We buy jointly for several municipal housing authorities. Their caretakers carry boilers, washing machines and archive boxes through blocks that have no lift, and we invite designs for a battery-driven, tracked stair-climbing hand truck.

1. Payload 180 kg, for goods with a base up to 430 mm wide and 450 mm deep. Loading height 170 mm at most.
2. Straight stairs up to 40°, with step edges 300 mm apart along the slope. At least 12 steps a minute fully loaded, with a stop and restart anywhere on the flight.
3. One operator. If the control is released or the power fails, the truck must not run down the stairs.
4. On level floors it carries the full load without the operator bearing any of it, and it can be parked.
5. 800 steps up, fully loaded, on one charge. The battery comes off for charging indoors.
6. Our depots charge and test 24 V equipment with motors of 200 W. Keep to both.
7. No wider than 620 mm in any position. Stowed, it lies in a van locker of 1,200 x 620 x 350 mm. Mass 35 kg at most, with battery.
8. Grip height adjustable by at least 450 mm. At full height the grip takes a 400 N pull, front to rear.
9. Used in rain and on gritted paths, and kept in unheated vans.
10. Depots replace tracks, wheels and drive with hand tools, without cutting or welding. The tender scores this.
11. 1,000 trucks a year. This is a middle-price product: price counts, but so do years of service.
12. The maker will be a small-series equipment builder with welding, sheet and tube work, machining, finishing and assembly. It can buy in castings, forgings, mouldings, extrusions, rubber, gears, springs and electronics.

## Design

**What 180 kg on a 40° stair asks**

1. *Torque.* Truck and load come to about 210 kg. On 40° the slope pulls with 210 x 9.81 x sin 40° = 1,324 N. Belt friction, taken as 0.2, adds 316 N. A 28-tooth pulley of 8 mm pitch has a radius of 35.7 mm, so the drive needs 58.5 N m, or 62 with 5% of other losses.
2. *Track length.* The wheels of each track stand 760 mm apart. At 300 mm between edges, the flat run lies on at least two steps anywhere within a flight.

**Tracks that lie on steps but fit a 350 mm locker**

3. *Swinging tracks.* Fixed 15° behind the posts, their tops would reach 325 mm back. The folded castors reach 179 mm forward, so the packet would be 504 mm deep. Fixed parallel to the posts they would fit, but frame and load would lean back 50° on the steepest stair instead of 35°. So the tracks swing 17° about the wheel axles.
4. *Linkage.* Two 10 mm aluminium links run from the inner posts to acetal blocks that slide 209 mm inside the rails. Springs open the tracks, rubber buffers stop the blocks, and a catch holds the tracks folded.
5. *Rails.* These are 40 x 60 x 2.5 mm aluminium tubes. With polyethylene strips on front and rear they bring the sliding face to 31.7 mm from the centreline, level with the belt's tooth tips.

**Holding the load when the button is released**

6. *Worm drive.* Spur gears would waste less, but one brake would then hold everything against 47 N m (1,324 N x 35.7 mm). A self-locking 25:1 worm holds by itself at rest. While it runs, at 63% efficiency, the load could keep driving it, so a spring-applied brake stops it. A 4:1 planetary stage after the worm cuts the worm wheel's torque to a quarter of the gearbox output.
7. *Motor.* The 24 V, 200 W motor gives 0.76 N m. Through 25 x 4 x 35/23 at 63% efficiency that is 72.8 N m, 17% above the need. From rest only 36% passes, so its 1.2 N m peak gives 66 N m.
8. *One shaft for both belts.* Two motors could steer, but need two gearboxes and must be kept in step. Straight flights need no steering, so one cross shaft turns both pulleys.
9. *Bearings.* At the 86 N m running peak the gear presses on the shaft with 86 / 0.02625 / cos 20° = 3.5 kN. The nearest bearing takes most of it, an estimated 3.7 kN with the belt's share. A 6303 has a static rating of 6.55 kN.

**Four bearings in line on a welded frame**

10. Welding moves the rails. A solid plug is therefore welded into each rail's foot, and both plugs are milled and drilled afterwards in one clamping. Dowels carry that line into the bearing plates.

**A deck that stands level and hangs when tipped**

11. *Folding deck.* A fixed deck reaching 537 mm forward cannot enter the locker. It hinges up, with two swivel castors under its front, so four wheels carry the load on the level. With the load near mid-deck each castor takes about 60 kg of its 100.
12. *Tipped back*, the deck hangs on two keeper blocks. With goods 450 mm deep against the posts, each carries 885 N x 201 / 88 = 2.0 kN. The 25 x 40 x 2 mm side tubes see 885 N x 113 mm / 2,450 mm³ = 41 MPa.
13. *Thin posts, heavy bolts.* Steel sleeves pass through the posts, so the bolts squeeze steel. Spigots on the sleeves carry the side plates in shear.

**A grip 1.8 m above the floor**

14. Two 22 x 2 mm tubes slide 550 mm in the posts and lock every 55 mm. Under 400 N each tube bends with 200 N x 0.85 m = 170 N m, about 300 MPa. Mild steel would yield, so they are 42CrMo4. The lock slots face sideways, near the neutral axis.
15. The handle folds at toothed joints, in 12° steps. Each holds 200 N x 0.19 m = 38 N m. The teeth try to part with about 4 kN, which puts 110 MPa in the M8 stud.

**Rain, grit and wiring**

16. Drive and controller share one housing between the rail feet, with foam gaskets, drain slits and a sheet wall between greased gears and board. Bearings have contact seals and the board is to be varnished.
17. A coiled cord follows the handle. A short lead with a keyed 20 A plug joins the battery, which slides off its rail. The controller has a 15 A fuse.

**Making 1,000 a year**

- Frames: aluminium tube, sawn, drilled and welded. Powder coating follows all machining of the welded frames.
- Plates, covers and deck: laser-cut, then bent, joggled or bored where needed. No press tools.
- Shafts and pins: turned. Sleeves: turned, or sawn from steel tube. Gears: hobbed, hardened and ground in the bore.
- Sliding blocks, shoes, collars and pedals: moulded, with draft and with no gate scar left on a sliding face.
- Catch: investment cast, because it joins ribs, hub and arm in one small piece.
- Bought: gear motor, battery, belts, wheels, castors, bearings, toggle latch, switches and knobs.

**Assembly and service**

1. Weld, machine and coat the frames.
2. Put the lock pins into the top crossbar through the hatch under it, and fit the slide tubes and collars in the posts. Then fit the yokes through the hatch, the spindle from behind and the spring through the hatch.
3. Fit the sleeves, then the side plates with keepers and brakes already on them.
4. Load the rails from the top with blocks, springs and buffers. Fit links, catch and strips.
5. Build the drive on the bench, slide it between the rails and dowel it. Add idlers, belts and foot plates, shim the shaft ends, tension both belts equally and close the covers.
6. Join the tracks to the frame with link pins and wheel axles. Add platform, handle and battery.

With its clip off, a wheel axle pulls out by its screw head and frees the wheel. The gear motor comes out through the covers with the belts left on. A new belt needs the track frame off the truck, then the circlip and foot plate off that side and the idler slackened.

**Check against the brief**

- 1, payload: to be tested. The deck's 41 MPa is static, against about 110 MPa for welded 6061-T6; shocks and fatigue at its welds have to be worked out. Deck: met. The frame is 483 mm wide and reaches 512 mm in front of the posts. Loading height is 153 mm over the rivets.
- 2, speed: to be tested. At the motor's rated 2,500 rpm it climbs 12.3 steps a minute, which is barely enough. About 16 are expected, as the stair takes less than the rated torque. Restart: to be tested, as 66 N m against 62 is a thin margin. If it stalls, the gear ratio must rise.
- 3, one operator and safe release: missed for low, heavy goods on 40°. Worm and brake hold the belts, to be tested, but not the balance. When a step has just left the tracks' foot, the next edge supports them about 260 mm up the track from the drive shaft. A full load 450 mm deep, with its centre 0.4 m above the deck, then tips the truck downhill with about 400 N m, or 270 N at the raised grip, and the operator must not let go. With its centre above about 0.8 m it balances by itself. Before release the driven tracks must therefore reach further down the stair, by more than 400 N m / (210 x 9.81 x cos 40°) = 0.25 m for this load, and further still for lower goods. That takes a section that folds away for level floors and the locker; its length, drive and mass have to be worked out.
- 4, level floors: met. Each castor takes about 60 kg of its 100, and each rear wheel about 45 of its 150. Parking brakes on both rear wheels: to be tested.
- 5, range: to be tested. At about 10.5 A and 16 steps a minute, 800 steps use 9 of the 13 Ah. The battery comes off.
- 6, 24 V and 200 W: met by rating, as 0.76 N m at 2,500 rpm is 199 W. Climbing 16 steps a minute takes about 220 W; if the depots limit that too, the controller must cap it, at about 14 steps.
- 7, width: met, about 560 mm with a castor swung outward and the latch lever open. Stowed: about 1,073 x 550 x 305 mm without the track section that point 3 calls for; its fit in the locker must still be checked. Mass: about 28 kg plus a 2 kg battery, to be weighed, which leaves 5 kg for that section.
- 8, grip: adjustment met, 550 mm. Pull: to be tested, above all at the joints, whose knobs are tightened by hand.
- 9, weather: to be tested with spray, grit and a cold battery. The grip's switches, the battery and its plug have no sealing specified yet, and need it.
- 10, repair: met for tracks and wheels, which only screws, pins and clips hold. Drive: to be tested, as the gear motor's shaft is bonded into its outer bearing with a demountable compound, which must part with hand tools.
- 11, price: not costed. Years of service: not shown, as belt wear and fatigue of the welded frames are still to be worked out.
- 12, maker: met. Gears, springs, mouldings, castings, extrusions, rubber and electronics can be bought in; the rest is welding, sheet, tube and machining.

Accepted trade-off: the tracks cannot steer, so turns on landings are made on the wheels. Still open: folded and stood up, the truck leans forward until its rubber feet, 47 mm off the floor, touch down. Let go upright, it can topple over them, so longer feet must catch it sooner. Neither change is in the model yet: it still has the short feet and lacks the track section that point 3 calls for.

design.py (build123d, millimetres) builds the pieces and their assembly, and ends with product, the parts list, where each made piece names the folder of its shop programs. Its other words: bodies: what moves as one, the first standing still; joins: how the copies of a body hold; joints: a tree, each at 0 in the pose drawn; stops: copies that meet at the end of a range; loops: pins that close a linkage; couples: gears, screws, belts and cables; followers: pushed along until they touch; springs: their two ends; cables: drawn only; order: each copy with the way it comes from, and how far; show: about six seconds of the product at work; bends: pressed aside as the other moves; carries: the load of its use; yearly: how many are made in a year; spec: the ratings, loads, sizes and flows of such a product; drives: what moves each axis; tools: tool points with their payload. Part 1 of 5:

FILE: design.py
import math

from build123d import *

# x runs across, y rearward from the middle of the uprights, z up. Side 1 is the right (+x), side -1 the left.

SIDES = (1, -1)
WALL, CORNER = 2, 3  # rectangular aluminium tube
THICK_WALL = 2.5  # uprights and rails
CLEAR = {2.5: 2.9, 3: 3.4, 4: 4.5, 5: 5.5, 6: 6.6, 8: 9, 10: 11, 12: 13}  # clearance holes
PITCH = {2.5: 0.45, 3: 0.5, 4: 0.7, 5: 0.8, 6: 1, 8: 1.25, 10: 1.5, 12: 1.75}
SUNK_HEAD = 2.24  # ISO 10642: head over thread diameter
LEAD = 0.5  # lead-in chamfers

# Main frame
UP_X, UP_W, UP_D, UP_Z0, UP_Z1 = 230, 30, 50, 138, 936
UP_IN, UP_OUT = UP_X - UP_W / 2, UP_X + UP_W / 2
BAR_D, BAR_H, TOP_BAR_Z, LOW_BAR_Z = 20, 40, 909, 241
POST_X = 121  # inner uprights, of the crossbars' tube
POST_IN, POST_OUT = POST_X - BAR_H / 2, POST_X + BAR_H / 2
VENT_D, SMALL_VENT_D = 10, 4
PANEL_T, PANEL_Z0, PANEL_Z1, NOTCH_W, NOTCH_H = 2, 442, 671, 80, 10
PANEL_Y = (PANEL_T - BAR_D) / 2  # flush with the inner uprights' front
MOUNT_X, MOUNT_Z0, MOUNT_L = -20, 449, 140  # battery rail
MOUNT_SCREWS, MOUNT_LOCK, MOUNT_LOCK_D = (24, 74, 124), 11, 10
MOUNT_W, MOUNT_FOOT, MOUNT_H, MOUNT_T = 40, 24, 9, 2.5
BATTERY_W, BATTERY_D, BATTERY_H = 76, 104, 200  # 7 x 5 cells of size 18650
FRAME_BOLTS = (151, 201)
SLEEVE_D, SLEEVE_SPIGOT, SLEEVE_BORE = 14, 11, 8.4  # steel sleeves that take the bolts' squeeze and dowel the side plates
PIVOT_D, PIVOT_WALL, PIVOT_HOLE = 12, 1.5, 12.2  # hinge sleeves and link pins
DOWEL_D = 6

# Side plates, wheels and brakes
PLATE_T, PLATE_TOP, JOGGLE, JOGGLE_ANGLE = 2.5, 211, 4, 18
JOGGLE_LINE = ((-24, 101), (25, 138))
JOGGLE_FLAT = (JOGGLE - 3 * PLATE_T * (1 - math.cos(math.radians(JOGGLE_ANGLE)))) / math.sin(math.radians(JOGGLE_ANGLE))
JOGGLE_RUN = 3 * PLATE_T * math.sin(math.radians(JOGGLE_ANGLE)) + JOGGLE_FLAT * math.cos(math.radians(JOGGLE_ANGLE))
FORK_W = UP_W + 2 * JOGGLE
WHEEL_D, WHEEL_W, WHEEL_RIM, WHEEL_COVER = 125, 32, 92, 80
AXLE_Y, AXLE_Z, AXLE_D, AXLE_LOBE = 38, WHEEL_D / 2, 15, 16  # the tracks swing on the wheel axles
NOSE_Y, NOSE_Z0, NOSE_Z1, STEP_Y, STEP_Z = -142, 100, 126, -60, 151
NOSE_SCREWS, NOSE_SCREW_Z = (-135, -88, -51), 105
E_CLIP_GROOVE, E_CLIP_D, E_CLIP_T, AXLE_FLOAT = 12, 23, 1.3, 0.4  # DIN 6799
BRIDGE_SCREW, RELEASE_PIN, PEDAL_PIN = (57, 126), (78, 139.5), (84, 123)
BRIDGE_T, BRIDGE_TOP, BRIDGE_Y0, BRIDGE_Y1, TONGUE_Y, TONGUE_W = 1.5, 138, 47, 62, 30, 28
LEDGE_Y, CLINCH_HOLE = 71.5, 5.4  # the bridge's rear tongue stops the release pedal
BLADE_T, BLADE_W, BLADE_GAP, BLADE_R, BLADE_TIP, BLADE_RIVET_Y, BLADE_RIVET_X = 0.8, 24, 1.3, 4, 22, 36, 6
BRAKE_ANGLE = math.degrees(math.atan2(PEDAL_PIN[1] - AXLE_Z, PEDAL_PIN[0] - AXLE_Y))
PEDAL_LIFT = math.dist(PEDAL_PIN, (AXLE_Y, AXLE_Z)) - WHEEL_D / 2 - BLADE_GAP - BLADE_T  # pin above the blade
PEDAL_W, PEDAL_FLARE, PEDAL_L, PEDAL_T, PEDAL_HUB, PEDAL_SWING = 34, 42, 40, 4, 4.5, 50
CAM_R, CAM_ARM, TAIL_R, TAIL_ARM, LUG_R, LUG_ARM, LUG_ANGLE = 4, 10, 2.2, 14.5, 2, 8, 150  # brake cam
RELEASE_L, RELEASE_T, RELEASE_ANGLE, FINGER_R, FINGER_ARM, FINGER_W = 28, 3, -26, 1.5, 10.2, 12
RELEASE_SWING, HEEL_ARM, PEDAL_RIB, PEDAL_RIB_T, PEDAL_TROUGH = 45, 7, 24, 4.5, 15
GRIP_RIB_R, GRIP_RIB_H, BRAKE_GRIPS, RELEASE_GRIPS = 0.9, 0.5, (3, 5.5, 8), (4, 8, 12)  # ribs across the treads, from their tips
DRAFT = 0.6

# Platform
DECK_W, DECK_L, DECK_FRONT, DECK_Z0, DECK_H, DECK_TUBE, DECK_T = 483, 515, -537, 110, 40, 25, 1.5
DECK_X, DECK_Z1, DECK_MID = (DECK_W - DECK_TUBE) / 2, DECK_Z0 + DECK_H, DECK_Z0 + DECK_H / 2
DECK_INSET, DECK_SIDE_END, DECK_END = 2, -121, -97
HINGE_Y, TAIL_BEVEL = -49, 24
JOISTS = (-94, -240, -385)
SIDE_RIVETS, FRONT_RIVETS, RIVET_HOLE = (-513, -320, -129), (-213, 0, 213), 4.2
PAD, PAD_T = 80, 8
CASTOR_X, CASTOR_Y, CASTOR_H = (DECK_W - PAD) / 2, DECK_FRONT + PAD / 2, DECK_Z0 - PAD_T
CASTOR_D, CASTOR_W, CASTOR_TRAIL, CASTOR_HEAD, CASTOR_FORK, CASTOR_STEM = 75, 32, 35, 54, 42, 24
CASTOR_TURN = {1: 186, -1: 155}
LOCK_H, LOCK_Z, LOCK_Y0, LOCK_Y1, LOCK_FLOOR, LOCK_STROKE = 35, 89, -204, -145, 10, 14
BOLT_D, BOLT_COLLAR, BOLT_STEM, BOLT_BITE, BOLT_SPRING, EYE_BORE = 16, 12, 10, 11, 26, 11
EYE_D, EYE_L, EYE_SEAT, PULL_D = 25, 25, 7.5, 20
KEEPER_END, CHEEK_T, CHEEK_END = -82, 3, -30
KEEPER_W, KEEPER_Z0 = UP_W - CHEEK_T, DECK_Z0 - LOCK_H
KEEPER_PLAY, KEEPER_SIDE_PLAY, RAMP_H, RAMP_ANGLE, KEEPER_DOWEL = 0.4, 2, 9, 30, (-126, 103.5)
REST_D, REST_H, REST_SQUEEZE = 12, 10, 0.5  # rubber that takes up the bolt's play
CHEEK_TAIL, INNER_NOSE_Z0, INNER_NOSE_Z1, INNER_STEP, INNER_WAIST = (20, 126), 84, 128.5, (-71, 140), 96
LOCK_X = UP_OUT - CHEEK_T - KEEPER_W / 2
FOOT_Y, FOOT_D, FOOT_TIP, FOOT_H, FOOT_SEAT, REST_Y = -121, 30, 24, 28, 8, -99
LATCH_Y, LATCH_Z, LATCH_PAD_T, LATCH_SCREWS = -440, 141, 3, (-11, -23)
HOOK_Y, HOOK_Z, HOOK_SCREWS = -12, DECK_MID + HINGE_Y - LATCH_Y, (-6.5, 6.5)
LATCH_BUFFER_Z = 560  # the latch draws the deck into a rubber pad

# Track frame: v is measured rearward from the wheel axle, u up along the rails
RAIL_X, RAIL_W, RAIL_D, RAIL_V, RAIL_U0, IDLER_U = 178, 40, 60, 47, 38, 760
RAIL_IN, RAIL_OUT = RAIL_X - RAIL_W / 2, RAIL_X + RAIL_W / 2
WINDOW_U, WINDOW_R, TAKE_UP, RAIL_LINE = 730, 8, 6, 0.3
TUBE_D, CROSS_U = 25, (167, 628)
LINK_Z, LINK_L, LINK_W, LINK_T, LINK_GAP = 510, 207, 28, 10, 1
LINK_IN = POST_OUT + LINK_GAP
ROD_D, SLOT_W, OPEN_U, SHUT_U, STUD_D, STUD_L, STUD_DROP, ROD_HOLE = 10, 11.5, 464, 255, 8, 40, 40, 12
SLIDER_PLAY, SLIDER_TOP, SLIDER_FOOT, SLIDER_WALL, SLIDER_EYE = 0.3, 15, 54, 3, 21
BUFFER_D, BUFFER_H, BUFFER_V, BUFFER_TRAVEL, ANCHOR_U = 15, 15, 18.5, 6, 700  # the slider opens against rubber
RAIL_STOP_T, RAIL_STOP_WAY, RAIL_STOP_PLAY, RAIL_STOP_SCREW = 10, 20, 0.2, 10
BORE_PLAY = 0.5  # each side, across the rail's inside, which stays as extruded
RAIL_STOP_U = OPEN_U + SLIDER_TOP + BUFFER_H
BELT_W, BELT_PITCH, BELT_RIBS, BELT_GROOVE, PULLEY_TEETH = 35, 8, 132, 10, 28  # HTD 8M teeth inside
PITCH_R = PULLEY_TEETH * BELT_PITCH / (2 * math.pi)
LAND_R, TIP_R, BACK_R, RIB_R = PITCH_R - 0.69, 31.8, 37.4, 40
GROOVE_R, GROOVE_DEPTH, GROOVE_FLANK = 2.8, 3.4, 12  # the pulley's tooth gaps
GUIDE_W, STRIP_W, STRIP_T, STRIP_H, STRIP_SINK, STRIP_SCREWS = 9, 30, 1.7, 4.7, 0.3, (60, 190, 510, 710)
IDLER_W, IDLER_AXLE, IDLER_COLLAR = 32, 12, 17.5
BLOCK_W, BLOCK_T, BLOCK_U0, BLOCK_U1, BLOCK_BOLT, BLOCK_POCKET, TENSION_X, TENSION_SEAT = 22, 10, 708, 784, 719, 8.5, 4.3, 782
BLOCK_SLEEVE, BLOCK_SLEEVE_WALL = 8, 0.8  # takes the bolt's squeeze
FOOT_T, FOOT_W, FOOT_TOP, EAR_R, BUSH_D, BUSH_FLANGE, BUSH_FLANGE_T = 5.5, 52, 117, 16, 19, 26, 2.4
RAIL_BOLTS, HIDDEN_BOLT, BIG_SCREW, SMALL_SCREW = ((33, 105), (61, 105)), (47, 82), (47, 57), (61, 44)  # v, u
RAIL_DOWELS = ((31, 63), (31, 92))  # they keep the foot plate's and the housing plate's bearings in line
PLUG_W, PLUG_D, PLUG_TOP, PLUG_SEAT = 41, 52, 113, 6.5  # the block that is welded into the rail's foot
PLUG_PAD, PLUG_STOCK, ROOT_GAP, PLUG_RELIEF = 45, 1.5, 0.8, 6  # its pads come through the side walls
PLUG_IN, PLUG_OUT = RAIL_X - PLUG_W / 2, RAIL_X + PLUG_W / 2
CATCH_OFF, CATCH_U, CATCH_W, CATCH_L, CATCH_T, CATCH_HUB, CATCH_SWING = 7, 188, 26, 80, 3, 6, 11.7
CATCH_ARM, CATCH_ARM_T, CATCH_SPRING_X, CATCH_SEAT, LUG_T = 8, 5, 25, 11, 4
CATCH_X, CATCH_RIB, CATCH_RIB_T = CATCH_OFF - RAIL_IN, 6, 2.5

# Drive, in the housing
CASE_T, COVER_T, CASE_FRONT, CASE_TOP, CASE_KNEE, CASE_TOE = 14.5, 1.5, -24.5, 148, 15, 24
CASE_IN, CASE_R = PLUG_IN - CASE_T, RAIL_D / 2
CASE_REAR = RAIL_V + CASE_R
CASE_X, TOP_SCREW_U, LOW_SCREW_U, CHIN_SCREW, BOTTOM_SCREW_V = 153, 138, 13, 20, 34  # cover screws
GASKET_W, GASKET_T, REBATE = 5, 3, 2  # sponge round the housing plates
SEAM_W, SEAM_T, SEAM_GAP, TOP_LAP, TOE_LAP = 8, 2, 1.4, 20, 11  # sponge in the covers' two laps
GUARD_T, GUARD_GAP, GUARD_PLAY = 1.5, 0.5, 1.5  # wall between the gears and the board
CORD_X, LEAD_X, ENTRY_V, GLAND_HOLE = -20, -105, 12, 12.2
SHAFT_D, GEAR_SEAT, SEAT_D, END_D, SHAFT_END, SPACER_L, SPACER_D, SHIM_T, PULLEY_W = 20, 18, 17, 15, 209, 5, 21, 2, 36
END_PLAY, FLOAT = 0.5, 1  # the right bearings locate the shaft, and the left ones float on it
GEAR_SHIM, END_SHIM, CLIP_PLAY = 1.5, 0.5, 0.1  # each end's shim is picked from 0.1 to 1, so that its circlip goes in freely
# At the peak of 86 N m the right 6303 bears 3.7 kN of its static 6.55, and the pinion's 6202 bears 2.3 of 3.75.
INNER_BEARING, PINION_BEARING = (17, 47, 14), (15, 35, 11)
OUTER_BEARING, BEARING_FLANGE = (15, 28, 7), (30.5, 1.5)  # F6902 at the shaft's ends, and plain 6902 in the idlers
SEAT_GRIP, SEAT_FLOOR = 0.012, 2.5  # bearing seats are bored to N7
BEARING_X = PLUG_IN - SEAT_FLOOR - INNER_BEARING[2]
KEYS, KEY_L = {END_D: (5, 3, 2.3), SEAT_D: (5, 3, 2.3), GEAR_SEAT: (6, 3.5, 2.8)}, 32  # DIN 6885: width, depth in the shaft, depth in the hub
CLIP_GROOVE, CLIP_W = 14.3, 1.1  # DIN 471, 15 x 1
MODULE, GEAR_TEETH, PINION_TEETH, GEAR_W, PINION_W, BACKLASH = 1.5, 35, 23, 20, 21, 0.1
GEAR_L, GEAR_HUB, PINION_HUB = 36, 32, 27
PINION_U = MODULE * (GEAR_TEETH + PINION_TEETH) / 2
GEAR_X = BEARING_X - GEAR_SHIM - GEAR_L
PINION_X = GEAR_X + (PINION_W - GEAR_W) / 2
PULLEY_OUT = RAIL_X + PULLEY_W / 2
WORM_RATIO, WORM_CENTRE, PLANET_RATIO, GEARBOX_X, GEARBOX_R, PLANET_L, WORM_BOX_L = 25, 30, 4, 100, 28, 28, 46
MOTOR_W, MOTOR_U, MOTOR_L, BRAKE_D, BRAKE_L = 80, 33, 55, 56, 15  # from the output shaft
PILLARS, PILLAR_FLATS, PILLAR_SPIGOT, PILLAR_SPIGOT_L, PILLAR_STUD, GEARBOX_LUG_T = ((67, 80), (-12, 60), (-6, 20)), 14, 10, 4.5, 12, 10  # v, u
TRAY_T, TRAY_V, TRAY_U0, TRAY_U1, TRAY_L, TRAY_FLANGE, TRAY_SCREWS, TRAY_SCREW_V = 2, -7, 26, 126, 148, 28, (46, 106), 12
BOARD_W, BOARD_H, BOARD_T, BOARD_X, BOARD_U, BOARD_INSET, STANDOFF_H = 140, 96, 1.6, -67, 76, 5, 8
BOARD_HOLES = [(i * (BOARD_W / 2 - BOARD_INSET), j * (BOARD_H / 2 - BOARD_INSET)) for i in (-1, 1) for j in (-1, 1)]
SOCKETS = {"battery": (52, 38), "handle": (-20, 42), "motor": (-6, -21), "hall": (-62, 14), "brake": (-62, -10)}  # on the board
PHASE_PITCH = 28  # between the three half bridges

# Handle
SLIDE_D, SLIDE_TOP, SLIDE_STROKE, SLIDE_STEP = 22, 1020, 550, 55
SLIDE_Z0 = FRAME_BOLTS[1] + SLEEVE_D / 2
COLLAR_H, COLLAR_LIP = 17, 1.5
COLLAR_PLUG, COLLAR_WALL, COLLAR_PLAY, COLLAR_PIN, SLIDE_PLAY = 16, 2, 0.1, 9, 0.2
STOP_W, STOP_T, STOP_Z0, STOP_L, STOP_SCREWS = 20, 10, 838, 96, (849, 901)
SHOE_H, SHOE_PLAY = 20, 0.3
SHOE_Z = STOP_Z0 - SLIDE_STROKE - SHOE_H / 2
DETENT_D, DETENT_NOSE, DETENT_ROD, DETENT_TAIL, DETENT_STROKE, DETENT_HOLE, DETENT_SLOT = 6, 8, 8, 65, 5, 6.5, 9  # height lock
YOKE_T, YOKE_PLAY, YOKE_BLOCK, YOKE_LEDGE, YOKE_LEDGE_T, YOKE_SCREW_X, YOKE_HOOK, YOKE_LIP = 15, 0.3, (40, 62), 78, 8, 71.5, 13, 2
HATCH_L, HATCH_W, HATCH_R, HATCH_SCREW_X, HATCH_COVER = 166, 15.6, 4, 89, (188, 18, 1.5)  # under the top crossbar
SPINDLE_D, SPINDLE_BLADE, SPINDLE_NECK, SPINDLE_PLAY, SPINDLE_THREAD = 20, 7, 3, 0.3, 12
SPINDLE_TURN = round(math.degrees(math.acos(SPINDLE_BLADE / SPINDLE_D) - math.acos((SPINDLE_BLADE + 2 * DETENT_STROKE) / SPINDLE_D)), 1)
JOINT_Z, JOINT_D, JOINT_X, OUTER_L, INNER_L, JOINT_TEETH, TOOTH_ANGLE = 1049, 48, 216, 29, 30, 30, 120
TOOTH_H = JOINT_D / 2 * math.sin(math.pi / JOINT_TEETH) / math.tan(math.radians(TOOTH_ANGLE / 2))
POCKET_D, OUTER_POCKET, INNER_POCKET, STUD_WAY, STUD_SINK = 15, 4.5, 8.5, 8.4, 10  # for the joint spring and the knob's stud
STEM_SEAT, STEM_D, STEM_IN, STEM_SPIGOT, STEM_PIN, PIN_D = 21, 16, 39, 40, 22, 4  # the stem runs on past the joint's axis
SOCKET_PIN, SOCKET_PIN_L, SOCKET_PIN_WALL = 12, 24, 2.5
NECK = JOINT_Z - SLIDE_TOP
LEG_X, GRIP_R, GRIP_BEND, HANDLE_ANGLE, FOAM_D, FOAM_START = 198, 190, 60, 12, 31, 112
KNOB_D, LOCK_KNOB_D, KNOB_LOBES, KNOB_H, KNOB_HUB, KNOB_HUB_H, KNOB_STUD = 38, 45, 7, 33, 19, 17, 50
BOX_W, BOX_D, BOX_R, BOX_H, BOX_RIM, BOX_WALL, BOX_POST, BOX_POST_X = 68, 30, 9, 37, 5, 2.5, 7, 12
BUTTON_X, BUTTON_D, BUTTON_PITCH, ROCKER_HOLE, CORD_WAY = 23, 12, 0.75, 15, 6.5
CORD_D, COIL_R = 4.6, 7.2


def swing_at(u):
    """The rails' lean from upright when the slider stands at u."""
    post, slider = math.hypot(AXLE_Y, LINK_Z - AXLE_Z), math.hypot(RAIL_V, u)
    between = math.acos((post**2 + slider**2 - LINK_L**2) / (2 * post * slider))
    return math.degrees(between - math.atan2(AXLE_Y, LINK_Z - AXLE_Z) - math.atan2(RAIL_V, u))


def link_at(u):
    """The links' rise above level when the slider stands at u."""
    slider = Pos(0, AXLE_Y, AXLE_Z) * Rot(-swing_at(u), 0, 0) * Pos(0, RAIL_V, u)
    return math.degrees(math.atan2(slider.position.Z - LINK_Z, slider.position.Y))


SWING, LINK_ANGLE = swing_at(OPEN_U), link_at(OPEN_U)
X, Y, Z = Vector(1, 0, 0), Vector(0, 1, 0), Vector(0, 0, 1)
UP, DOWN = (Align.CENTER, Align.CENTER, Align.MIN), (Align.CENTER, Align.CENTER, Align.MAX)


# Sketches and features that many pieces share


def polar(radius, degrees, centre=(0, 0)):
    return centre[0] + radius * math.cos(math.radians(degrees)), centre[1] + radius * math.sin(math.radians(degrees))


def outline(corners, plane=Plane.XY):
    """A face from corners (x, y) or (x, y, radius)."""
    points, ends = [Vector(c[0], c[1]) for c in corners], []
    for k, corner in enumerate(corners):
        p, radius = points[k], corner[2] if len(corner) > 2 else 0
        a, b = (points[k - 1] - p).normalized(), (points[(k + 1) % len(points)] - p).normalized()
        half = math.radians(a.get_angle(b)) / 2
        back = radius / math.tan(half)
        ends.append((p + a * back, p + (a + b).normalized() * (radius / math.sin(half) - radius) if radius else None, p + b * back))
    edges = []
    for k, (start, middle, end) in enumerate(ends):
        if (start - ends[k - 1][2]).length > 1e-6:
            edges.append(Edge.make_line(ends[k - 1][2], start))
        if middle:
            edges.append(Edge.make_three_point_arc(start, middle, end))
    face = Face(Wire(edges))
    return plane * (face if face.normal_at().Z > 0 else -face)


def wrap(*circles):
    """The face inside a string drawn anticlockwise round circles (centre, radius)."""
    runs = []
    for (a, ra), (b, rb) in zip(circles, circles[1:] + circles[:1]):
        runs.append(math.degrees(math.atan2(b[1] - a[1], b[0] - a[0]) - math.acos((ra - rb) / math.dist(a, b))))
    edges = []
    for k, (centre, radius) in enumerate(circles):
        turn, (following, its_radius) = (runs[k] - runs[k - 1]) % 360, circles[(k + 1) % len(circles)]
        edges.append(Edge.make_three_point_arc(*(polar(radius, runs[k - 1] + turn * f, centre) for f in (0, 0.5, 1))))
        edges.append(Edge.make_line(polar(radius, runs[k], centre), polar(its_radius, runs[k], following)))
    return Face(Wire(edges))


def bent_strip(corners, thickness, plane=Plane.XY):
    """The section of a bent sheet: corners (x, y, inside radius) trace one face, and the metal lies on the left of it."""
    points, near, far = [Vector(c[0], c[1]) for c in corners], [], []
    ways = [(b - a).normalized() for a, b in zip(points, points[1:])]
    for k, (p, corner) in enumerate(zip(points, corners)):
        a, b = ways[max(k - 1, 0)], ways[min(k, len(ways) - 1)]
        across = Z.cross(a + b).normalized()
        q = p + across * (thickness / across.dot(Z.cross(a)))
        radii = (0, 0) if len(corner) < 3 else (corner[2] + thickness, corner[2])[:: 1 if a.cross(b).Z > 0 else -1]
        near.append((p.X, p.Y, radii[0]))
        far.append((q.X, q.Y, radii[1]))
    return outline(near + far[::-1], plane)


def box_tube(plane, width, height, wall=WALL):
    with BuildSketch(plane) as section:
        RectangleRounded(width, height, CORNER)
        RectangleRounded(width - 2 * wall, height - 2 * wall, CORNER - wall, mode=Mode.SUBTRACT)
    return section.sketch


def ring(outside, inside, plane=Plane.XY):
    with BuildSketch(plane) as section:
        Circle(outside / 2)
        Circle(inside / 2, mode=Mode.SUBTRACT)
    return section.sketch


def turned(profile):
    """Revolves a half section (radius, z) about Z."""
    revolve(outline(profile, Plane.XZ), Axis.Z)


def hole(at, along, d, depth, thread=0, **more):
    """A hole from at, along a direction. thread: its tapped depth; more: sink (countersink), flat, ream, pitch."""
    return dict(at=tuple(Vector(at)), along=tuple(Vector(along)), d=d, depth=depth, thread=thread, **more)


def drill(holes):
    """Cuts holes as the drill, tap and countersink leave them."""
    for h in holes:
        r, plane = h["d"] / 2, Plane(h["at"], z_dir=h["along"])
        core = r - h.get("pitch", PITCH.get(h["d"], 0)) / 2 if h["thread"] else r
        profile = [(0, 0), (h["sink"] / 2, 0), (r, h["sink"] / 2 - r)] if "sink" in h else [(0, 0), (r, 0)]
        if 0 < h["thread"] < h["depth"]:
            profile += [(r, h["thread"]), (core, h["thread"]), (core, h["depth"])]
        else:
            profile += [(r, h["depth"])]
        profile += [(0, h["depth"] + (0 if h.get("flat") else core * 0.6))]
        revolve(plane * outline(profile, Plane.XZ), Axis(h["at"], h["along"]), mode=Mode.SUBTRACT)


def cored_hole(radius, half, at=(0, 0, 0)):
    """A moulded hole along z, drafted both ways from the parting."""
    with Locations(*[Plane(at, z_dir=Z * way) for way in SIDES]):
        Cone(radius, radius + half * math.tan(math.radians(DRAFT)), half, align=UP, mode=Mode.SUBTRACT)


def keyway(bore, length):
    width, _, rise = KEYS[bore]
    with Locations((bore / 2 + rise, 0, 0)):
        Box(bore / 2, width, length, align=(Align.MAX, Align.CENTER, Align.MIN), mode=Mode.SUBTRACT)


def key_seat(d, z):
    width, sink, _ = KEYS[d]
    with BuildSketch(Plane.YZ.offset(d / 2 - sink)) as slot:
        with Locations((0, z)):
            SlotOverall(KEY_L, width, rotation=90)
    extrude(slot.sketch, amount=sink + 1, mode=Mode.SUBTRACT)


def hexagon(across, z=0):
    with BuildSketch(Plane.XY.offset(z)) as section:
        RegularPolygon(across / 2, 6, major_radius=False)
    return section.sketch


def coil(outside, wire, length):
    with BuildPart() as spring:
        extrude(ring(outside, outside - 2 * wire), amount=length)
    return spring.part


def round_tube(outside, wall, length, holes=()):
    with BuildPart() as tube:
        extrude(ring(outside, outside - 2 * wall), amount=length)
        drill(holes)
    return tube.part


# Main frame


def upright_holes(side):
    holes = [hole((-UP_W / 2, 0, z), X, SLEEVE_D, UP_W + 2, ream=True) for z in FRAME_BOLTS]
    holes += [hole((-side * UP_W / 2, 0, TOP_BAR_Z), X * side, DETENT_D + 0.3, 6)]
    holes += [hole((0, UP_D / 2, z), -Y, CLEAR[4], 5, sink=4 * SUNK_HEAD) for z in STOP_SCREWS]
    if side == 1:  # for the latch hook
        holes += [hole((UP_W / 2, HOOK_Y, HOOK_Z + z), -X, 2.5, 6, thread=6) for z in HOOK_SCREWS]
    return holes


def upright(side):
    with BuildPart() as tube:
        extrude(box_tube(Plane.XY.offset(UP_Z0), UP_W, UP_D, THICK_WALL), amount=UP_Z1 - UP_Z0)
        drill(upright_holes(side))
    return tube.part


def make_right_upright():
    return upright(1)


def make_left_upright():
    return upright(-1)


TOP_BAR_HOLES = [hole((0, BAR_D / 2, 0), -Y, SPINDLE_D + 0.25, 5), hole((0, -BAR_D / 2, 0), Y, SPINDLE_BLADE + 0.2, 4)]
TOP_BAR_HOLES += [hole((s * HATCH_SCREW_X, 0, -BAR_H / 2), Z, 3, 6, thread=6) for s in SIDES]
LOW_BAR_HOLES = [hole((s * POST_X, BAR_D / 2, 0), -Y, VENT_D, 5) for s in SIDES]
POST_HOLES = [hole((BAR_H / 2, 0, LINK_Z), -X, PIVOT_D + 0.1, BAR_H + 2, ream=True)]


def make_top_crossbar():
    with BuildPart() as bar:
        extrude(box_tube(Plane.YZ, BAR_D, BAR_H), amount=UP_IN, both=True)
        with BuildSketch(Plane.XY.offset(-BAR_H / 2)):  # the height lock goes in here
            RectangleRounded(HATCH_L, HATCH_W, HATCH_R)
        extrude(amount=CORNER, mode=Mode.SUBTRACT)
        drill(TOP_BAR_HOLES)
    return bar.part


def make_hatch_cover():
    length, width, thickness = HATCH_COVER
    with BuildPart() as sheet:
        with BuildSketch():
            RectangleRounded(length, width, CORNER)
            with Locations(*[(s * HATCH_SCREW_X, 0) for s in SIDES]):
                Circle(CLEAR[3] / 2, mode=Mode.SUBTRACT)
        extrude(amount=thickness)
    return sheet.part


def make_lower_crossbar():
    with BuildPart() as bar:
        extrude(box_tube(Plane.YZ, BAR_D, BAR_H), amount=UP_IN, both=True)
        drill(LOW_BAR_HOLES)
    return bar.part


def make_inner_upright():
    with BuildPart() as post:
        extrude(box_tube(Plane.XY.offset(LOW_BAR_Z + BAR_H / 2), BAR_H, BAR_D), amount=TOP_BAR_Z - LOW_BAR_Z - BAR_H)
        drill(POST_HOLES)
    return post.part


def make_centre_plate():
    height = PANEL_Z1 - PANEL_Z0
    notch = [(NOTCH_W * 0.4, height, 20), (NOTCH_W * 0.15, height - NOTCH_H, 30)]
    with BuildPart() as plate:
        extrude(outline([(-POST_IN, 0), (POST_IN, 0), (POST_IN, height), *notch, *((-x, y, r) for x, y, r in notch[::-1]), (-POST_IN, height)]), amount=PANEL_T)
        with Locations(*[(MOUNT_X, MOUNT_Z0 - PANEL_Z0 + z) for z in MOUNT_SCREWS]):
            Hole(CLEAR[5] / 2)
    return plate.part


MOUNT_HOLES = [hole((0, 0, z), Y, CLEAR[5], 6) for z in MOUNT_SCREWS] + [hole((0, 0, MOUNT_LOCK), Y, MOUNT_LOCK_D, 6)]


def battery_rail_section():
    wing, foot, web = MOUNT_W / 2, MOUNT_FOOT / 2, MOUNT_FOOT / 2 - MOUNT_T
    half = [(foot, 0, 1), (foot, MOUNT_H - MOUNT_T, 0.5), (wing, MOUNT_H - MOUNT_T, 1), (wing, MOUNT_H, 1), (web, MOUNT_H, 1), (web, MOUNT_T + 0.5, 1)]
    return outline(half + [(-x, y, r) for x, y, r in half[::-1]])


def make_battery_rail():
    with BuildPart() as rail:
        extrude(battery_rail_section(), amount=MOUNT_L)
        drill(MOUNT_HOLES)
    return rail.part


SLEEVE_R, SLEEVE_SPIGOT_R, SLEEVE_SPIGOT_L = SLEEVE_D / 2 + 0.02, SLEEVE_SPIGOT / 2 - 0.02, PLATE_T - 0.2
SLEEVE_END = [(r, UP_W / 2 + z) for r, z in ((SLEEVE_SPIGOT_R - 0.3, SLEEVE_SPIGOT_L), (SLEEVE_SPIGOT_R, SLEEVE_SPIGOT_L - 0.3), (SLEEVE_SPIGOT_R, 0), (SLEEVE_R - 0.3, 0), (SLEEVE_R, -0.3))]


def make_frame_sleeve():
    """Pressed into the upright, with a spigot for each side plate: the tipping moment goes through it in shear."""
    half = [(SLEEVE_BORE / 2, UP_W / 2 + SLEEVE_SPIGOT_L), *SLEEVE_END]
    with BuildPart() as sleeve:
        turned(half + [(r, -z) for r, z in half[::-1]])
    return sleeve.part


def make_hinge_sleeve():
    return round_tube(PIVOT_D, PIVOT_WALL, UP_W + 2 * PLATE_T)


# The link pin lies in both walls of the inner upright, and is longer than upright, washer and link together:
# nut and screw tighten on its steel ends, and squeeze no aluminium. z = 0 is the nut's shoulder.
LINK_PIN_PROUD, LINK_PIN_THREAD, LINK_PIN_FLATS, LINK_PIN_FLAT_L, NUT_WASHER = 0.5, 13, 10, 10, (8.4, 15, 1.6)
LINK_WASHER = (PIVOT_HOLE, 24, 0.5)  # thinner than its gap, so that the coated links swing free
LINK_PIN_X, LINK_PIN_L = POST_IN - LINK_PIN_PROUD, BAR_H + LINK_GAP + LINK_T + 2 * LINK_PIN_PROUD
LINK_PIN_HOLE = hole((0, 0, LINK_PIN_L), -Z, 8, 21, thread=16, sink=8.6)


def make_link_pin():
    """Its nut is tightened at the bench against the flats; it then goes in from the middle, and the nut holds it for the screw."""
    r = PIVOT_D / 2
    with BuildPart() as pin:
        turned([(0, -LINK_PIN_THREAD), (3.2, -LINK_PIN_THREAD), (4, 0.8 - LINK_PIN_THREAD), (4, -2), (3.1, -2), (3.1, 0), (r, 0), (r, LINK_PIN_L - LEAD), (r - LEAD, LINK_PIN_L), (0, LINK_PIN_L)])
        with Locations(*[(s * (LINK_PIN_FLATS / 2 + r), 0, BAR_H / 2) for s in SIDES]):
            Box(PIVOT_D, PIVOT_D, LINK_PIN_FLAT_L, mode=Mode.SUBTRACT)
        drill([LINK_PIN_HOLE])
    return pin.part


# Side plates and brakes; drawn in the side view, x rearward and y up

JOGGLE_ALONG = (Vector(JOGGLE_LINE[1]) - Vector(JOGGLE_LINE[0])).normalized()
JOGGLE_ACROSS = JOGGLE_ALONG.cross(Z)


def side_plate_corners(outer):
    low = Vector(JOGGLE_LINE[0]) + JOGGLE_ACROSS * (JOGGLE_RUN + 2.5)
    slope = math.atan2(AXLE_Z - low.Y, AXLE_Y - low.X) - math.asin(AXLE_LOBE / math.dist((low.X, low.Y), (AXLE_Y, AXLE_Z)))
    rear, pin_y, pin_z = AXLE_Y + AXLE_LOBE, *RELEASE_PIN
    if outer:
        nose = [(STEP_Y, NOSE_Z1, 3), (NOSE_Y, NOSE_Z1, 3), (NOSE_Y, NOSE_Z0, 3), (-UP_D / 2 - 2, NOSE_Z0, 1)]
    else:  # holds the keeper's inner side, and with it the loaded platform when the truck is tipped back
        nose = [(*INNER_STEP, 8), (INNER_STEP[0], INNER_NOSE_Z1, 5), (NOSE_Y, INNER_NOSE_Z1, 3), (NOSE_Y, INNER_NOSE_Z0, 3), (KEEPER_END + 5, INNER_NOSE_Z0, 15)]
        nose += [(STEP_Y + 2, INNER_WAIST, 15), (HINGE_Y + 4, INNER_WAIST, 10), (-UP_D / 2 - 6, JOGGLE_LINE[0][1], 6)]
    ear = [JOGGLE_LINE[0], (low.X, low.Y, 10), (rear, low.Y + (rear - low.X) * math.tan(slope), AXLE_LOBE), (rear, 111, 6)]
    lobe = [(pin_y, 116, 8), (pin_y + 1, 129, 5), (pin_y + 6, 135, 4), (pin_y + 6, pin_z + 6, 5), (pin_y - 5, pin_z + 6, 5), (65, 132, 2), (60, BRIDGE_TOP, 2)]
    high = Vector(JOGGLE_LINE[1]) + JOGGLE_ACROSS * (JOGGLE_RUN + 2.5)
    notch = [(high.X + (BRIDGE_TOP - high.Y) * JOGGLE_ALONG.X / JOGGLE_ALONG.Y, BRIDGE_TOP, 4), (high.X, high.Y, 2), JOGGLE_LINE[1]]  # its edge runs square across the joggle
    return [(UP_D / 2, PLATE_TOP, 5), (-UP_D / 2, PLATE_TOP, 5), (-UP_D / 2, STEP_Z, 3), (STEP_Y, STEP_Z, 5), *nose, *ear, *lobe, *notch]


SPIGOT_HOLES = [hole((0, z, PLATE_T), -Z, SLEEVE_SPIGOT, PLATE_T + 2, ream=True) for z in FRAME_BOLTS]


def side_plate_holes(outer):
    holes = [((HINGE_Y, DECK_MID), PIVOT_HOLE), (BRIDGE_SCREW, CLEAR[4]), (RELEASE_PIN, 5.2), ((AXLE_Y, AXLE_Z), AXLE_D + 0.2)]
    return holes + [((y, NOSE_SCREW_Z), CLEAR[4]) for y in NOSE_SCREWS[: 3 if outer else 2]] + [(KEEPER_DOWEL, DOWEL_D + 0.1)] * (not outer)


def joggle_section(way):
    """way: the side, along Z, to which the wheel's ear is joggled."""
    start = 1.5 * PLATE_T * math.tan(math.radians(JOGGLE_ANGLE / 2)) + way * PLATE_T / 2 * math.tan(math.radians(JOGGLE_ANGLE / 2))
    run = JOGGLE / math.tan(math.radians(JOGGLE_ANGLE))
    return [(-200, 0), (start, 0, PLATE_T), (start + run, way * JOGGLE, PLATE_T), (200, way * JOGGLE)]


def side_plate(outer, way):
    with BuildPart() as plate:
        extrude(bent_strip(joggle_section(way), PLATE_T, Plane(JOGGLE_LINE[0], x_dir=JOGGLE_ACROSS, z_dir=-JOGGLE_ALONG)), amount=200, both=True)
        with BuildSketch():
            add(outline(side_plate_corners(outer)))
            for centre, d in side_plate_holes(outer):
                with Locations(centre):
                    Circle(d / 2, mode=Mode.SUBTRACT)
        extrude(amount=2 * JOGGLE, both=True, mode=Mode.INTERSECT)
        drill(SPIGOT_HOLES)
    return plate.part


def make_right_outer_plate():
    return side_plate(True, 1)


def make_left_outer_plate():
    return side_plate(True, -1)


def make_right_inner_plate():
    return side_plate(False, -1)


def make_left_inner_plate():
    return side_plate(False, 1)


CHEEK_TAP = [hole((NOSE_SCREWS[2], NOSE_SCREW_Z, CHEEK_T), -Z, 4, 6, thread=6)]


def make_keeper_cheek():
    """A lever on the hinge's sleeve: the keeper bears down on its front, and its tail bears up on the upright's end."""
    tail = [(CHEEK_END, NOSE_Z0, 10), (*CHEEK_TAIL, 3), (CHEEK_TAIL[0], UP_Z0, 1), (CHEEK_END, UP_Z0, 3)]
    with BuildPart() as cheek:
        extrude(outline([(NOSE_Y, KEEPER_Z0, 1), (KEEPER_END, KEEPER_Z0, 1), (KEEPER_END, NOSE_Z0, 1.5), *tail, (CHEEK_END, DECK_Z1, 3), (NOSE_Y, DECK_Z1, 3)]), amount=CHEEK_T)
        with Locations(*[(y, NOSE_SCREW_Z) for y in NOSE_SCREWS[:2]]):
            Hole(CLEAR[4] / 2)
        with Locations((HINGE_Y, DECK_MID)):
            Hole(PIVOT_HOLE / 2)
        with Locations(KEEPER_DOWEL):
            Hole(DOWEL_D / 2 + 0.05)
        drill(CHEEK_TAP)
    return cheek.part


KEEPER_SLOT, KEEPER_SLOT_L = (BOLT_D + KEEPER_SIDE_PLAY, BOLT_D + KEEPER_PLAY), BOLT_BITE + 2
REST_HOLES = [hole((0, REST_Y, DECK_Z0), -Z, CLEAR[5], LOCK_H + 1), hole((0, REST_Y, DECK_Z0), -Z, REST_D + 1, REST_H - REST_SQUEEZE, flat=True)]
KEEPER_HOLES = [
    hole((0, FOOT_Y, KEEPER_Z0), Z, 6, 18, thread=14),
    hole((KEEPER_W / 2, *KEEPER_DOWEL), -X, DOWEL_D, KEEPER_W + 2, ream=True),
    *[hole((s * KEEPER_W / 2, y, NOSE_SCREW_Z), X * -s, 4, 11, thread=9) for s in SIDES for y in NOSE_SCREWS[:2]],
]


def make_keeper_block():
    """The platform lies on its top; the ramp pushes the lock bolt back as the platform comes down."""
    ramp = [(NOSE_Y + RAMP_H * math.tan(math.radians(RAMP_ANGLE)), DECK_Z0), (NOSE_Y, DECK_Z0 - RAMP_H)]
    with BuildPart() as block:
        extrude(outline([(NOSE_Y, KEEPER_Z0), (KEEPER_END, KEEPER_Z0), (KEEPER_END, DECK_Z0), *ramp], Plane.YZ), amount=KEEPER_W / 2, both=True)
        with BuildSketch(Plane.XZ.offset(-NOSE_Y)):
            with Locations((0, LOCK_Z)):
                SlotOverall(*KEEPER_SLOT)
        extrude(amount=-KEEPER_SLOT_L, mode=Mode.SUBTRACT)
        chamfer(block.faces().sort_by(Axis.Y)[0].inner_wires()[0].edges(), LEAD)
        drill(REST_HOLES + KEEPER_HOLES)
    return block.part


AXLE_L = UP_X + FORK_W / 2 + PLATE_T - RAIL_OUT
AXLE_R, AXLE_CLIP = AXLE_D / 2 - 0.025, AXLE_L - FORK_W - 2 * PLATE_T - AXLE_FLOAT
AXLE_GROOVE = (AXLE_CLIP - E_CLIP_T - 0.05, AXLE_CLIP)
AXLE_HOLE = hole((0, 0, AXLE_L), -Z, 10, 24, thread=19, sink=11)


def make_wheel_axle():
    """With its clip off it pulls out by the screw's head, and frees the wheel and the track frame."""
    groove = [(AXLE_R, AXLE_GROOVE[0]), *((E_CLIP_GROOVE / 2, z) for z in AXLE_GROOVE), (AXLE_R, AXLE_GROOVE[1])]
    with BuildPart() as axle:
        turned([(0, 0), (AXLE_R - 1, 0), (AXLE_R, 1), *groove, (AXLE_R, AXLE_L - LEAD), (AXLE_R - LEAD, AXLE_L), (0, AXLE_L)])
        drill([AXLE_HOLE])
    return axle.part


BRIDGE_CHEEK = [(BRIDGE_Y0, BRIDGE_TOP), (BRIDGE_Y0, 119, 3), (PEDAL_PIN[0] + 6, 116, 6), (PEDAL_PIN[0] + 6, 127, 6), (RELEASE_PIN[0] + 6, 134, 6), (RELEASE_PIN[0] + 6, RELEASE_PIN[1] + 6, 5), (RELEASE_PIN[0] - 6, RELEASE_PIN[1] + 6, 5), (BRIDGE_Y1 + 5, 132, 2), (BRIDGE_Y1, 132, 1.5), (BRIDGE_Y1, BRIDGE_TOP)]
BRIDGE_HOLES = [(BRIDGE_SCREW, CLINCH_HOLE), (PEDAL_PIN, 4.2), (RELEASE_PIN, 5.2)]
BRIDGE_LEDGE = [(FINGER_W / 2, BRIDGE_Y1, 3), (FINGER_W / 2, LEDGE_Y, 2)]


def make_brake_bridge():
    """A U between the wheel's ears; it carries the blade and both pedals."""
    half, low = FORK_W / 2, BRIDGE_TOP - 2 * BRIDGE_T
    with BuildPart() as bridge:
        extrude(bent_strip([(half, low - 1), (half, BRIDGE_TOP, BRIDGE_T), (-half, BRIDGE_TOP, BRIDGE_T), (-half, low - 1)], BRIDGE_T, Plane.XZ.offset(-BRIDGE_Y0)), amount=BRIDGE_Y0 - BRIDGE_Y1)
        for x in (-half, half - BRIDGE_T):
            with BuildSketch(Plane.YZ.offset(x)):
                add(outline([(BRIDGE_Y0, low), *BRIDGE_CHEEK[1:-1], (BRIDGE_Y1, low)]))
                for centre, d in BRIDGE_HOLES:
                    with Locations(centre):
                        Circle(d / 2, mode=Mode.SUBTRACT)
            extrude(amount=BRIDGE_T)
        tongues = [(TONGUE_W / 2, TONGUE_Y, 3), (TONGUE_W / 2, BRIDGE_Y1), *BRIDGE_LEDGE]
        extrude(outline(tongues + [(-x, *rest) for x, *rest in tongues[::-1]], Plane.XY.offset(BRIDGE_TOP)), amount=-BRIDGE_T)
        drill([hole((s * BLADE_RIVET_X, BLADE_RIVET_Y, BRIDGE_TOP), -Z, 3.2, 3) for s in SIDES])
    return bridge.part


BLADE_Z = BRIDGE_TOP - BRIDGE_T - BLADE_T
BLADE_TOUCH = polar(WHEEL_D / 2 + BLADE_GAP, BRAKE_ANGLE, (AXLE_Y, AXLE_Z))
BLADE_KNEE = BLADE_TOUCH[0] - (BLADE_Z - BLADE_TOUCH[1]) * math.tan(math.radians(BRAKE_ANGLE))
BLADE_SECTION = [(TONGUE_Y, BLADE_Z), (BLADE_KNEE, BLADE_Z, BLADE_R), polar(BLADE_TIP, BRAKE_ANGLE - 90, BLADE_TOUCH)]

def make_brake_blade():
    with BuildPart() as blade:
        extrude(bent_strip(BLADE_SECTION, BLADE_T, Plane.YZ), amount=BLADE_W / 2, both=True)
        drill([hole((s * BLADE_RIVET_X, BLADE_RIVET_Y, BRIDGE_TOP), -Z, 3.2, 3) for s in SIDES])
    return blade.part


# Released, the cam's nose and tail both lie on the blade; trodden down, the nose passes centre and presses it on the tread.
CAM_NOSE = polar(CAM_ARM, BRAKE_ANGLE + 180 + math.degrees(math.acos((PEDAL_LIFT - CAM_R) / CAM_ARM)))
CAM_TAIL = polar(TAIL_ARM, BRAKE_ANGLE + 180 - math.degrees(math.acos((PEDAL_LIFT - TAIL_R) / TAIL_ARM)))
CAM_LUG = polar(LUG_ARM, LUG_ANGLE)


def pedal_trough():
    """Between the two ribs, open upward."""
    return outline([(-5, -PEDAL_TROUGH / 2), (40, -PEDAL_TROUGH / 2 - 3), (40, PEDAL_TROUGH / 2 + 3), (-5, PEDAL_TROUGH / 2)], Plane.YZ)


def grip_ribs(tip, heel, places):
    """Half-sunk circles along a tread's top, which runs from its tip to its heel."""
    way = (Vector(heel) - Vector(tip)).normalized()
    return [Pos(Vector(tip) + way * s + Z.cross(way) * (GRIP_RIB_R - GRIP_RIB_H)) * Face(Wire.make_circle(GRIP_RIB_R)) for s in places]


def make_brake_pedal():
    plan = [(-20, -PEDAL_W / 2), (10, -PEDAL_W / 2, 30), (PEDAL_L, -PEDAL_FLARE / 2 - 1, 8), (PEDAL_L, PEDAL_FLARE / 2 + 1, 8), (10, PEDAL_W / 2, 30), (-20, PEDAL_W / 2)]
    tread = [(2, -3.9), (PEDAL_L - 12, -0.4 - PEDAL_T, 34), (PEDAL_L + 0.3, -0.8, 1.5), (PEDAL_L - 0.7, 2.8, 1.5), (PEDAL_L - 12.5, -0.4, 30), (2, 0.9)]  # its tip curls up
    with BuildPart() as pedal:
        extrude(wrap(((2, 2), 2.6), ((PEDAL_RIB, -1.6), 1)), amount=PEDAL_TROUGH / 2 + PEDAL_RIB_T, both=True, taper=DRAFT)  # two ribs, beside the release pedal's finger
        extrude(pedal_trough(), amount=PEDAL_L, both=True, mode=Mode.SUBTRACT)
        for shape in (
            wrap(((0, 0), PEDAL_HUB), (CAM_NOSE, CAM_R)),
            wrap((CAM_TAIL, TAIL_R), (polar(-1, BRAKE_ANGLE + 180, CAM_NOSE), TAIL_R)),
            wrap((CAM_LUG, LUG_R), (polar(1, 0, CAM_TAIL), 1.5)),
            wrap((polar(LUG_ARM - 0.5, LUG_ANGLE + 4), 1.3), ((0, -1), 1.8)),
            outline(tread),
            *grip_ribs(tread[3][:2], tread[4][:2], BRAKE_GRIPS),
        ):
            extrude(shape, amount=PEDAL_FLARE / 2 + 1, both=True, taper=DRAFT)
        extrude(outline(plan, Plane.XZ), amount=20, both=True, mode=Mode.INTERSECT)
        cored_hole(2.1, PEDAL_FLARE / 2)
        for s in SIDES:  # the cam is cored from both ends
            extrude(wrap((CAM_NOSE, 1.5), (tuple(0.6 * c for c in CAM_NOSE), 1.5)), amount=s * PEDAL_FLARE / 2, taper=-DRAFT, mode=Mode.SUBTRACT)
    return pedal.part


def finger_tip():
    """The release pedal's finger lies behind the brake pedal's lug."""
    lug = (PEDAL_PIN[0] + CAM_LUG[0] - RELEASE_PIN[0], PEDAL_PIN[1] + CAM_LUG[1] - RELEASE_PIN[1])
    far = math.hypot(*lug)
    aside = math.acos((far**2 + FINGER_ARM**2 - (LUG_R + FINGER_R) ** 2) / (2 * far * FINGER_ARM))
    return polar(FINGER_ARM, math.degrees(math.atan2(lug[1], lug[0]) + aside))


def make_release_pedal():
    plan = [(-10, -PEDAL_W / 2), (RELEASE_L - 2.5, -PEDAL_W / 2, 5), (RELEASE_L - 2.5, PEDAL_W / 2, 5), (-10, PEDAL_W / 2)]
    with BuildPart() as pedal:
        with BuildSketch():
            Circle(PEDAL_HUB)
        extrude(amount=PEDAL_W / 2, both=True, taper=DRAFT)
        root, tip = (polar(2, 90 + RELEASE_ANGLE), 2), (polar(RELEASE_L - 2, RELEASE_ANGLE + 3), RELEASE_T / 2)
        for shape in (wrap(root, tip), *grip_ribs(*(polar(r, 90 + RELEASE_ANGLE, centre) for centre, r in (tip, root)), RELEASE_GRIPS)):
            extrude(shape, amount=PEDAL_W / 2, both=True, taper=DRAFT)
        extrude(wrap(((1, 0), 2), (finger_tip(), FINGER_R)), amount=FINGER_W / 2, both=True, taper=DRAFT)
        heel = RELEASE_PIN[1] - BRIDGE_TOP  # it comes down on the bridge's tongue at the end of the swing
        extrude(wrap(((0, 0), heel), (polar(HEEL_ARM, 180 - RELEASE_SWING), heel)), amount=FINGER_W / 2, both=True, taper=DRAFT)
        extrude(outline(plan, Plane.XZ), amount=20, both=True, mode=Mode.INTERSECT)
        cored_hole(2.6, PEDAL_W / 2)
    return pedal.part


# Platform

TAIL_Y = DECK_FRONT + DECK_L - DECK_H / 2 * math.tan(math.radians(TAIL_BEVEL))


def platform_side_holes(side):
    holes = [hole((-DECK_TUBE / 2, HINGE_Y, 0), X, PIVOT_HOLE, DECK_TUBE + 1)]
    holes += [hole((0, y, DECK_H / 2), -Z, RIVET_HOLE, 5) for y in SIDE_RIVETS]
    if side == 1:  # for the toggle latch
        holes += [hole((s * DECK_TUBE / 2, LATCH_Y, LATCH_Z - DECK_MID + z), X * -s, d, 5) for s, d in ((1, CLEAR[3]), (-1, 7)) for z in LATCH_SCREWS]
    return holes


def platform_side(side):
    with BuildPart() as tube:
        extrude(box_tube(Plane.ZX.offset(DECK_FRONT), DECK_H, DECK_TUBE), amount=DECK_L)
        split(bisect_by=Plane((0, DECK_FRONT + DECK_TUBE / 2, 0), z_dir=(side, 1, 0)))
        split(bisect_by=Plane((0, TAIL_Y, 0), z_dir=(0, -1, -math.tan(math.radians(TAIL_BEVEL)))))
        drill(platform_side_holes(side))
    return tube.part


def make_right_platform_side():
    return platform_side(1)


def make_left_platform_side():
    return platform_side(-1)


FRONT_HOLES = [hole((x, 0, DECK_H / 2), -Z, RIVET_HOLE, 5) for x in FRONT_RIVETS]
JOIST_HOLES = [hole((0, 0, -BAR_D / 2), Z, SMALL_VENT_D, 5)]


def make_platform_front():
    with BuildPart() as tube:
        extrude(box_tube(Plane.YZ, DECK_TUBE, DECK_H), amount=DECK_W / 2, both=True)
        for s in SIDES:
            split(bisect_by=Plane((s * DECK_X, 0, 0), z_dir=(-s, -1, 0)))
        drill(FRONT_HOLES)
    return tube.part


def make_platform_joist():
    with BuildPart() as tube:
        extrude(box_tube(Plane.YZ, BAR_H, BAR_D), amount=DECK_X - DECK_TUBE / 2, both=True)
        drill(JOIST_HOLES)
    return tube.part


DECK_RIVETS = [(s * DECK_X, y) for s in SIDES for y in SIDE_RIVETS] + [(x, DECK_FRONT + DECK_TUBE / 2) for x in FRONT_RIVETS]


def make_deck():
    edge, neck = DECK_W / 2 - DECK_INSET, DECK_X - DECK_TUBE / 2 - DECK_INSET
    half = [(edge, DECK_FRONT + DECK_INSET, 5), (edge, DECK_SIDE_END, 5), (neck, DECK_SIDE_END, 3), (neck, DECK_END, 5)]
    with BuildPart() as deck:
        extrude(outline(half + [(-x, y, r) for x, y, r in half[::-1]]), amount=DECK_T)
        with Locations(*DECK_RIVETS):
            Hole(RIVET_HOLE / 2)
    return deck.part


def make_castor_pad():
    with BuildPart() as pad:
        with BuildSketch():
            RectangleRounded(PAD, PAD, CORNER)
            Circle(CLEAR[12] / 2, mode=Mode.SUBTRACT)
        extrude(amount=PAD_T)
    return pad.part


def make_latch_pad():
    with BuildPart() as pad:
        with BuildSketch():
            with Locations((DECK_MID - LATCH_Z, 0)):
                RectangleRounded(DECK_H - 2 * CORNER, 24, 2)
            with Locations(*[(z, 0) for z in LATCH_SCREWS]):
                Circle(CLEAR[3] / 2, mode=Mode.SUBTRACT)
        extrude(amount=LATCH_PAD_T)
    return pad.part


LOCK_HOLES = [hole((0, LOCK_Y1, LOCK_Z), -Y, BOLT_D + 0.25, LOCK_Y1 - LOCK_Y0 - LOCK_FLOOR, flat=True, sink=BOLT_D + 1.25), hole((0, LOCK_Y0, LOCK_Z), Y, BOLT_STEM + 0.4, LOCK_FLOOR + 2)]


def make_lock_housing():
    with BuildPart() as housing:
        with Locations((0, LOCK_Y0, DECK_Z0)):
            Box(DECK_TUBE, LOCK_Y1 - LOCK_Y0, LOCK_H, align=(Align.CENTER, Align.MIN, Align.MAX))
        drill(LOCK_HOLES)
    return housing.part


# The lock bolt lies along z, with z = 0 at the housing's front face. Its dome nut seats on the stem's shoulder,
# and the eye is loose on the stem, so that the bar can go askew without cocking the bolts.
BOLT_TIP, BOLT_NOSE, BOLT_RELIEF = -EYE_L - 9, NOSE_Y + BOLT_BITE - LOCK_Y0, -EYE_L - 2
BOLT_STEPS = [(BOLT_STEM / 2, -EYE_L), (BOLT_STEM / 2, LOCK_FLOOR + LOCK_STROKE), (BOLT_COLLAR / 2, LOCK_FLOOR + LOCK_STROKE), (BOLT_COLLAR / 2, LOCK_FLOOR + BOLT_SPRING), (BOLT_D / 2, LOCK_FLOOR + BOLT_SPRING)]
BOLT_PROFILE = [(0, BOLT_TIP), (3.2, BOLT_TIP), (4, BOLT_TIP + 0.8), (4, BOLT_RELIEF), (3.1, BOLT_RELIEF), (3.1, -EYE_L), *BOLT_STEPS, (BOLT_D / 2, BOLT_NOSE - 2), (BOLT_D / 2 - 2, BOLT_NOSE), (0, BOLT_NOSE)]


def make_lock_bolt():
    with BuildPart() as bolt:
        turned(BOLT_PROFILE)
    return bolt.part


EYE_HOLES = [hole((EYE_D / 2, 0, EYE_L / 2), -X, PULL_D + 0.25, EYE_D / 2 - EYE_SEAT, flat=True)]


def make_lock_bar_eye():
    with BuildPart() as eye:
        turned([(EYE_BORE / 2, 0), (EYE_D / 2, 0), (EYE_D / 2, EYE_L, 2), (EYE_BORE / 2, EYE_L)])
        drill(EYE_HOLES)
    return eye.part


PULL_L = 2 * (LOCK_X - EYE_SEAT)
PULL_HOLES = [hole((PULL_D / 2, 0, PULL_L / 2), -X, SMALL_VENT_D, 5)]


def make_lock_bar():
    return round_tube(PULL_D, WALL, PULL_L, PULL_HOLES)


# Track frame; the rails lie along z = u, about their own middle

# The slot leaves the rod 0.75 each side, so that the slider blocks, with half of that play, bear the links' load.
SLOT_TOP, SLOT_FOOT = OPEN_U + BUFFER_TRAVEL - (SLOT_W - ROD_D) / 2, SHUT_U - STUD_DROP + (SLOT_W - STUD_D) / 2 - 1
PLUG_NOTCH_W = PLUG_PAD + 2 * ROOT_GAP
PLUG_RELIEF_V = (PLUG_NOTCH_W - PLUG_RELIEF) / 2


def rail_holes(side):
    """The holes in the side walls, and those under the strips."""
    out, inner = side * RAIL_W / 2, X * -side
    across = [hole((out, 0, BLOCK_BOLT), inner, BLOCK_SLEEVE + 0.2, RAIL_W + 1)]
    if side == -1:  # the slider rod goes in here
        across.append(hole((out, 0, OPEN_U), inner, ROD_HOLE, 5))
    covered = [hole((0, s * RAIL_D / 2, u), Y * -s, 2.5, 6, thread=6) for s in SIDES for u in STRIP_SCREWS] + [hole((0, RAIL_D / 2, ANCHOR_U), -Y, DOWEL_D + 0.2, RAIL_D + 1)]
    covered += [hole((x * RAIL_STOP_SCREW, s * RAIL_D / 2, RAIL_STOP_U + RAIL_STOP_T / 2), Y * -s, CLEAR[4], 5, sink=4 * SUNK_HEAD) for s in SIDES for x in SIDES]
    return across + covered


def rail(side):
    with BuildPart() as tube:
        extrude(box_tube(Plane.XY.offset(RAIL_U0), RAIL_W, RAIL_D, THICK_WALL), amount=IDLER_U + RAIL_D / 2 - RAIL_U0)
        with BuildSketch(Plane.YZ):  # round top, and slots for the idler's axle
            with Locations((0, IDLER_U + RAIL_D / 2)):
                Rectangle(2 * RAIL_D, RAIL_D)
            with Locations((0, IDLER_U)):
                Circle(RAIL_D / 2, mode=Mode.SUBTRACT)
                SlotCenterToCenter(2 * TAKE_UP, IDLER_AXLE + 0.2, rotation=90)
            with Locations((0, RAIL_U0)):  # the plug butts on the end of this notch, whose corners are relieved
                Rectangle(PLUG_NOTCH_W, 2 * (PLUG_TOP - RAIL_U0))
            with Locations(*[(s * PLUG_RELIEF_V, PLUG_TOP) for s in SIDES]):
                Circle(PLUG_RELIEF / 2)
        extrude(amount=RAIL_W, both=True, mode=Mode.SUBTRACT)
        for s in SIDES:  # a fine line along the middle of each side
            vee = [(s * (RAIL_W / 2 - RAIL_LINE), 0), (s * (RAIL_W / 2 + RAIL_LINE), 2 * RAIL_LINE), (s * (RAIL_W / 2 + RAIL_LINE), -2 * RAIL_LINE)]
            extrude(outline(vee), amount=IDLER_U, mode=Mode.SUBTRACT)
        with BuildSketch(Plane.XZ):  # window for the idler
            with Locations((0, WINDOW_U + RAIL_D)):
                RectangleRounded(RAIL_W - 2 * THICK_WALL, 2 * RAIL_D, WINDOW_R)
        extrude(amount=RAIL_D, both=True, mode=Mode.SUBTRACT)
        with BuildSketch(Plane.YZ):  # the slider's slot
            with Locations((0, (SLOT_TOP + SLOT_FOOT) / 2)):
                SlotCenterToCenter(SLOT_TOP - SLOT_FOOT, SLOT_W, rotation=90)
        extrude(amount=-side * RAIL_W, mode=Mode.SUBTRACT)
        drill(rail_holes(side))
    return tube.part


def make_right_rail():
    return rail(1)


def make_left_rail():
    return rail(-1)


CROSS_HOLES = [hole((TUBE_D / 2, 0, CATCH_OFF + CATCH_SPRING_X), -X, CATCH_SEAT, 6)]  # seats the catch spring, and vents the tube


def make_cross_tube():
    return round_tube(TUBE_D, WALL, 2 * RAIL_IN, CROSS_HOLES)


def make_sliding_tube():
    return round_tube(TUBE_D, WALL, 2 * LINK_IN)


LINK_HOLES = [hole((0, 0, LINK_T), -Z, PIVOT_HOLE, LINK_T + 2, ream=True), hole((LINK_L, 0, LINK_T), -Z, ROD_D + 0.2, LINK_T + 2, ream=True)]
LINK_VENT_D = 8  # cut in the blank where the rod's hole is drilled later; it vents the sliding tube while that is welded


def make_link():
    with BuildPart() as link:
        with BuildSketch():
            with Locations((LINK_L / 2, 0)):
                SlotCenterToCenter(LINK_L, LINK_W)
        extrude(amount=LINK_T)
        drill(LINK_HOLES)
    return link.part


ROD_L = 2 * (RAIL_OUT - THICK_WALL - 3)
ROD_NOSE, ROD_TIP, PULLER_HOLE = 5, 6, hole((0, 0, 0), Z, 5, 12, thread=9)
ROD_GROOVE, ROD_CLIP_D, ROD_CLIP_T, ROD_CLIP_X = 9, 18.5, 1.1, LINK_IN + LINK_T + 0.3  # DIN 6799
ROD_GROOVES = [ROD_L / 2 + ROD_CLIP_X, ROD_L / 2 - ROD_CLIP_X - ROD_CLIP_T - 0.05]
